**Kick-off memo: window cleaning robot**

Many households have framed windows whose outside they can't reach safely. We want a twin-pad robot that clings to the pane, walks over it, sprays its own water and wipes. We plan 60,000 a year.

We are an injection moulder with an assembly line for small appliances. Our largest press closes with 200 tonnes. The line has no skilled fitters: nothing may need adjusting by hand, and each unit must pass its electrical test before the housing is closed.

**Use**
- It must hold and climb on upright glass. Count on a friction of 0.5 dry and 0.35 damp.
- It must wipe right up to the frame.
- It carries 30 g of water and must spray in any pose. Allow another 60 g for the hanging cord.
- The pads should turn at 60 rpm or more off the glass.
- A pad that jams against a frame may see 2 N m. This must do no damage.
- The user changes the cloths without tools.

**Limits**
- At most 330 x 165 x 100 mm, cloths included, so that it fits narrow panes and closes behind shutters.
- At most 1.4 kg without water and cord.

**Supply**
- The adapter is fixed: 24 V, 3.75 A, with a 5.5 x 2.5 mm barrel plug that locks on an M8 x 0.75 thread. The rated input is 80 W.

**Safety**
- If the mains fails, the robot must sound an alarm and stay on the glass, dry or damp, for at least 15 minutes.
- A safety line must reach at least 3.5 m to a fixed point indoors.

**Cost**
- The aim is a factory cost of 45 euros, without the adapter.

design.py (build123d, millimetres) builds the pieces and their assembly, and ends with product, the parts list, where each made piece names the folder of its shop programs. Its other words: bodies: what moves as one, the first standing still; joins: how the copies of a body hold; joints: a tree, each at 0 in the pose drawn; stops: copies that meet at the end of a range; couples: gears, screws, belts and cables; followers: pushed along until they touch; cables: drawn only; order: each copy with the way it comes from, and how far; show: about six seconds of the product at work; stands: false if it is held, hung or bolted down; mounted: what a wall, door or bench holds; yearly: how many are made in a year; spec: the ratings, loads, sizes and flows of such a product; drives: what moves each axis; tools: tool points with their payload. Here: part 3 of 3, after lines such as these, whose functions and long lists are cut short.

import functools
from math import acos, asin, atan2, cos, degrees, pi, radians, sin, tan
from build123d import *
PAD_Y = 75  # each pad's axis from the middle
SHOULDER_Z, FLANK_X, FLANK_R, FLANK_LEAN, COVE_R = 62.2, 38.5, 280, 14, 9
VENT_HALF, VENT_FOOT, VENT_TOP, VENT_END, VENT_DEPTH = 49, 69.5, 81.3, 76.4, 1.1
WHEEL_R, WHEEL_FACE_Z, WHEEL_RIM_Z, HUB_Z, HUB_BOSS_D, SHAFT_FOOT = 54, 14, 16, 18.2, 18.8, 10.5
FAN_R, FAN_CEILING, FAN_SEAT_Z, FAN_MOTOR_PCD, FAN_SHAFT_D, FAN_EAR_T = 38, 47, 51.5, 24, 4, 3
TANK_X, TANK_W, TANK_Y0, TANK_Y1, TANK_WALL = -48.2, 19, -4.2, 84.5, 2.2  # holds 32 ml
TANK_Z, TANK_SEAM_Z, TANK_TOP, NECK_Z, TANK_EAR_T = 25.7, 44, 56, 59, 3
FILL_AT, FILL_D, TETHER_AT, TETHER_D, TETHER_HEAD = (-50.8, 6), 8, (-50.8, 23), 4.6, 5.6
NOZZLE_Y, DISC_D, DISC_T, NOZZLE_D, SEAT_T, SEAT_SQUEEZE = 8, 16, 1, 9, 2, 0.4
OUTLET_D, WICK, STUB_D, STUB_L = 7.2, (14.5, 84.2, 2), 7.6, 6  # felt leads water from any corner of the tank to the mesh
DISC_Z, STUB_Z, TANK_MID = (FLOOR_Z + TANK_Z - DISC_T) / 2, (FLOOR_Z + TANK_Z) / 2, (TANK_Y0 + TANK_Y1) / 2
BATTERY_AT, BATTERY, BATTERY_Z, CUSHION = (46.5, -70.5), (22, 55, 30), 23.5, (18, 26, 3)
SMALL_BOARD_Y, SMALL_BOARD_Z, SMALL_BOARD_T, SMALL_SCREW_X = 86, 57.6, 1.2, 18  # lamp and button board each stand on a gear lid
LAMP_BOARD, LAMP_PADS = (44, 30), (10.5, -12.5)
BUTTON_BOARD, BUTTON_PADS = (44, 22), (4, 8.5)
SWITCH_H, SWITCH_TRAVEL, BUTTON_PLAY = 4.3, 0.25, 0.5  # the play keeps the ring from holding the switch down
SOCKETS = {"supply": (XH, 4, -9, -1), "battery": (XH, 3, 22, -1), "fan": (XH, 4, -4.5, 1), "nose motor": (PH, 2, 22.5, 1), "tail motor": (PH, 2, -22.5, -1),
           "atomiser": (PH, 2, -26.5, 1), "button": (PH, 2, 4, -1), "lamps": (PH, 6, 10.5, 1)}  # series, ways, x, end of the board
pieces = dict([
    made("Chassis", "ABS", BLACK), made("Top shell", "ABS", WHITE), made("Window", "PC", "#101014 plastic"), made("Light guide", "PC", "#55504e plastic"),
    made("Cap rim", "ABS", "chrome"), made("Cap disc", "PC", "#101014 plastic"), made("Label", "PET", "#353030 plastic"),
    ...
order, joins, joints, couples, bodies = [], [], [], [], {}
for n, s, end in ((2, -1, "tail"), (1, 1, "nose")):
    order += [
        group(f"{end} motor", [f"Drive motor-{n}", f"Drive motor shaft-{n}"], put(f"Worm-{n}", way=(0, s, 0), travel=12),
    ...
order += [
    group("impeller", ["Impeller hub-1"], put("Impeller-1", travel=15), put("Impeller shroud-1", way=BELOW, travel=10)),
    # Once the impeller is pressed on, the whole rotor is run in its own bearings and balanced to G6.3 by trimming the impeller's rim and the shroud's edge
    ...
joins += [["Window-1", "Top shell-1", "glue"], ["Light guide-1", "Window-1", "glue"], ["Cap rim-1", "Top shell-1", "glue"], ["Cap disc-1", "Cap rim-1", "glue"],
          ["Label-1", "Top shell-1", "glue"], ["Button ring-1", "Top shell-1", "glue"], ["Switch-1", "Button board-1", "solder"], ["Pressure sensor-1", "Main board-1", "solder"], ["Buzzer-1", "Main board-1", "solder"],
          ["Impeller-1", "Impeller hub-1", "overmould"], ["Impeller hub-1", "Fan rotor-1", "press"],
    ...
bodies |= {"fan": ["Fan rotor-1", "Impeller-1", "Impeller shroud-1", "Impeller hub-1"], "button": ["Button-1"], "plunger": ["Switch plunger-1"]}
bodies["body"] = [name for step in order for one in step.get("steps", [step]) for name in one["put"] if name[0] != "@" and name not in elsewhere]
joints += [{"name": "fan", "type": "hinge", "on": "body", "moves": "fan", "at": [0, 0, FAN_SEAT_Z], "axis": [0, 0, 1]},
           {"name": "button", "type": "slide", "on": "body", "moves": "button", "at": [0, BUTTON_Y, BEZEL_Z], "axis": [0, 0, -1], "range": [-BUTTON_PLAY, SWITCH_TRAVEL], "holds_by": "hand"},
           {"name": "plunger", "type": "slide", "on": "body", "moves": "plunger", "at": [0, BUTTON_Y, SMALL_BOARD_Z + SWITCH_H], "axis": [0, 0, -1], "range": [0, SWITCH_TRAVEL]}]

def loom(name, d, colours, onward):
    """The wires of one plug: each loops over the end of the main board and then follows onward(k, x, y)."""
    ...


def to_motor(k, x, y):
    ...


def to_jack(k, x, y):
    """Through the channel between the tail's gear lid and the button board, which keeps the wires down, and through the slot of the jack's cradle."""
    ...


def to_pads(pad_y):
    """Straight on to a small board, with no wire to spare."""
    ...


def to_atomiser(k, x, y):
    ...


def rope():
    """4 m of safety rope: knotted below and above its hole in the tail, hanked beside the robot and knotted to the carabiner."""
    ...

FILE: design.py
# Rails. VIN: 24 V, 3.75 A from the adapter, by the jack and four 22 AWG wires to J1 (two contacts a pole) and a 5 A fuse.
#   VBAT: 14.8 V, 2 A from the battery, with its thermistor, at J2, through a 3 A fuse and a switch that latches itself shut; the controller can only open it, to switch off.
#     While the robot is parked, a charger chip fills it from VIN with 0.28 A up to 16.7 V +-1.2 %, in under three hours, and then stops by itself.
#   VM: the higher of the two, through diodes. 3V3: 0.1 A, and as much again while the buzzer sounds, stepped down from VM. 10 V for the atomiser's gate driver: 3 mA from VIN, by a Zener diode.
# Fan: VM, 2.1 A, with speed command and tacho at J3; its driver is on the motor, and chops 24 V down to the 15 V of full speed.
#   On the battery it is held at 25 W and 19800 rpm, which needs 11.2 V of the 12.3 V that are left at the end: 1900 Pa, 42 N on the pads, for 20 minutes.
#   That holds 1.8 times the weight at a friction of 0.5, and 1.25 times on sprayed glass (0.35).
# Pad motors: VIN, 0.7 A while wiping, 0.8 A at their rating and limited to 1.2 A, from two H-bridges at J4 and J5. Driven together on the glass, they get 0.7 of full voltage and draw 0.7 x 1.4 = 0.98 A from VIN.
# Atomiser: VIN, 0.07 A, as 113 kHz from a switched coil at J6. Button at J7: it pauses both H-bridges and leaves the fan holding. Lamps and infrared receiver at J8.
# The gyroscope and the pressure sensor are on the main board. No wire crosses a turning joint, and none goes to the shell.
cables = [
    *loom("supply", 1.4, ("black", "black", "red", "red"), to_jack),
    *loom("battery", 1.3, ("black", "white", "red"), lambda k, x, y: ((x, y, 51 - 2.5 * k), (BATTERY_AT[0] - BATTERY[0] / 2, y, 51 - 2.5 * k))),
    *loom("fan", 1.3, ("red", "black", "blue", "yellow"), lambda k, x, y: [(*at, FAN_SEAT_Z + 5.1) for at in ((x, y), (x, 40), (x - SOCKETS["fan"][2], 27), (x - SOCKETS["fan"][2], 19))]),
    *loom("nose motor", 1.1, ("red", "black"), to_motor), *loom("tail motor", 1.1, ("red", "black"), to_motor),
    *loom("atomiser", 0.9, ("red", "black"), to_atomiser),
    *loom("button", 1, ("black", "white"), to_pads(BUTTON_PADS[1] - SMALL_BOARD_Y)),
    *loom("lamps", 1, ("red", "black", "white", "blue", "green", "yellow"), to_pads(LAMP_PADS[1] + SMALL_BOARD_Y)),
    rope()]

product = {
    "name": "Window cleaning robot", "yearly": 60000, "pieces": pieces, "bodies": bodies, "joins": joins, "joints": joints, "couples": couples,
    "stops": [{"joint": "button", "at": -BUTTON_PLAY, "between": ["Button-1", "Button ring-1"]}, {"joint": "plunger", "at": SWITCH_TRAVEL, "between": ["Switch plunger-1", "Switch-1"]}],
    "followers": [{"joint": "plunger", "between": ["Switch plunger-1", "Button-1"], "toward": -1}],
    # A pad drive gives 0.013 N m x 180 x 0.56 (greased worm of 6.6 degrees, 0.6; spur gears and bushes, 0.93) for good, and 2 N m at the H-bridge's current limit; 67 rpm unloaded.
    # Wiping takes 0.5 x 33 N x 60 mm and the seal's drag, 1.03 N m; swinging the body up a window takes up to 0.62 N m, as the controller keeps it at 45 degrees or steeper. On glass that grips harder, the controller eases the suction.
    "drives": [*[{"joint": f"{end} pad", "by": [f"Drive motor-{n}", f"Drive motor shaft-{n}"], "rated": 1.3, "peak": 2, "speed": 400} for n, end in ((1, "nose"), (2, "tail"))],
               {"joint": "fan", "by": ["Fan motor-1", "Fan rotor-1"], "rated": 0.014, "peak": 0.03, "speed": 150000}],
    "tools": [{"on": "Cloth-1", "at": [0, PAD_Y, 0], "payload_kg": 0}, {"on": "Tank-1", "at": [TANK_X, TANK_MID, TANK_SEAM_Z], "payload_kg": 0.03}],
    "cables": cables, "order": order,
    # At work it hangs on the pane by 3000 Pa of suction, 33 N a pad, with the carabiner hooked indoors; nothing bolts it, and off duty it lies on both pads
    "stands": False, "mounted": ["Cloth-2"],
    "show": [{"move": {"button": SWITCH_TRAVEL}, "seconds": 0.3}, {"move": {"button": 0, "fan": 1080}, "light": True, "seconds": 0.7},
             {"move": {"tail pad": 35, "nose pad": 360, "fan": 3600}, "seconds": 1.5, "steady": True}, {"move": {"tail pad": -8, "nose pad": -90, "fan": 6480}, "seconds": 1.7, "steady": True},
             {"move": {"tail pad": 25, "nose pad": 270, "fan": 8640}, "seconds": 1.2, "steady": True}, {"move": {"tail pad": 0, "nose pad": 0, "fan": 10440}, "seconds": 1, "steady": True}],
    "spec": {"size": [None, None, 90], "grams": 1100, "volts": 24, "watts": 80,
             "loads": [{"joint": "nose pad", "newton_metres": 2}],  # a pad stalled against the frame
             "flows": [{"of": "air", "bar": 0.03, "in": [0, s * (PAD_Y + 15), WHEEL_RIM_Z + 1], "out": [s * (FLANK_X - 6), 0, VENT_TOP - 3], "bore": 2} for s in (1, -1)]
             + [{"of": "water", "bar": 0.005, "in": [*FILL_AT, TANK_SEAM_Z], "out": [TANK_X, NOZZLE_Y, STUB_Z + STUB_L + 4], "bore": 6}]},  # from the filler to the felt that feeds the atomiser's mesh
}
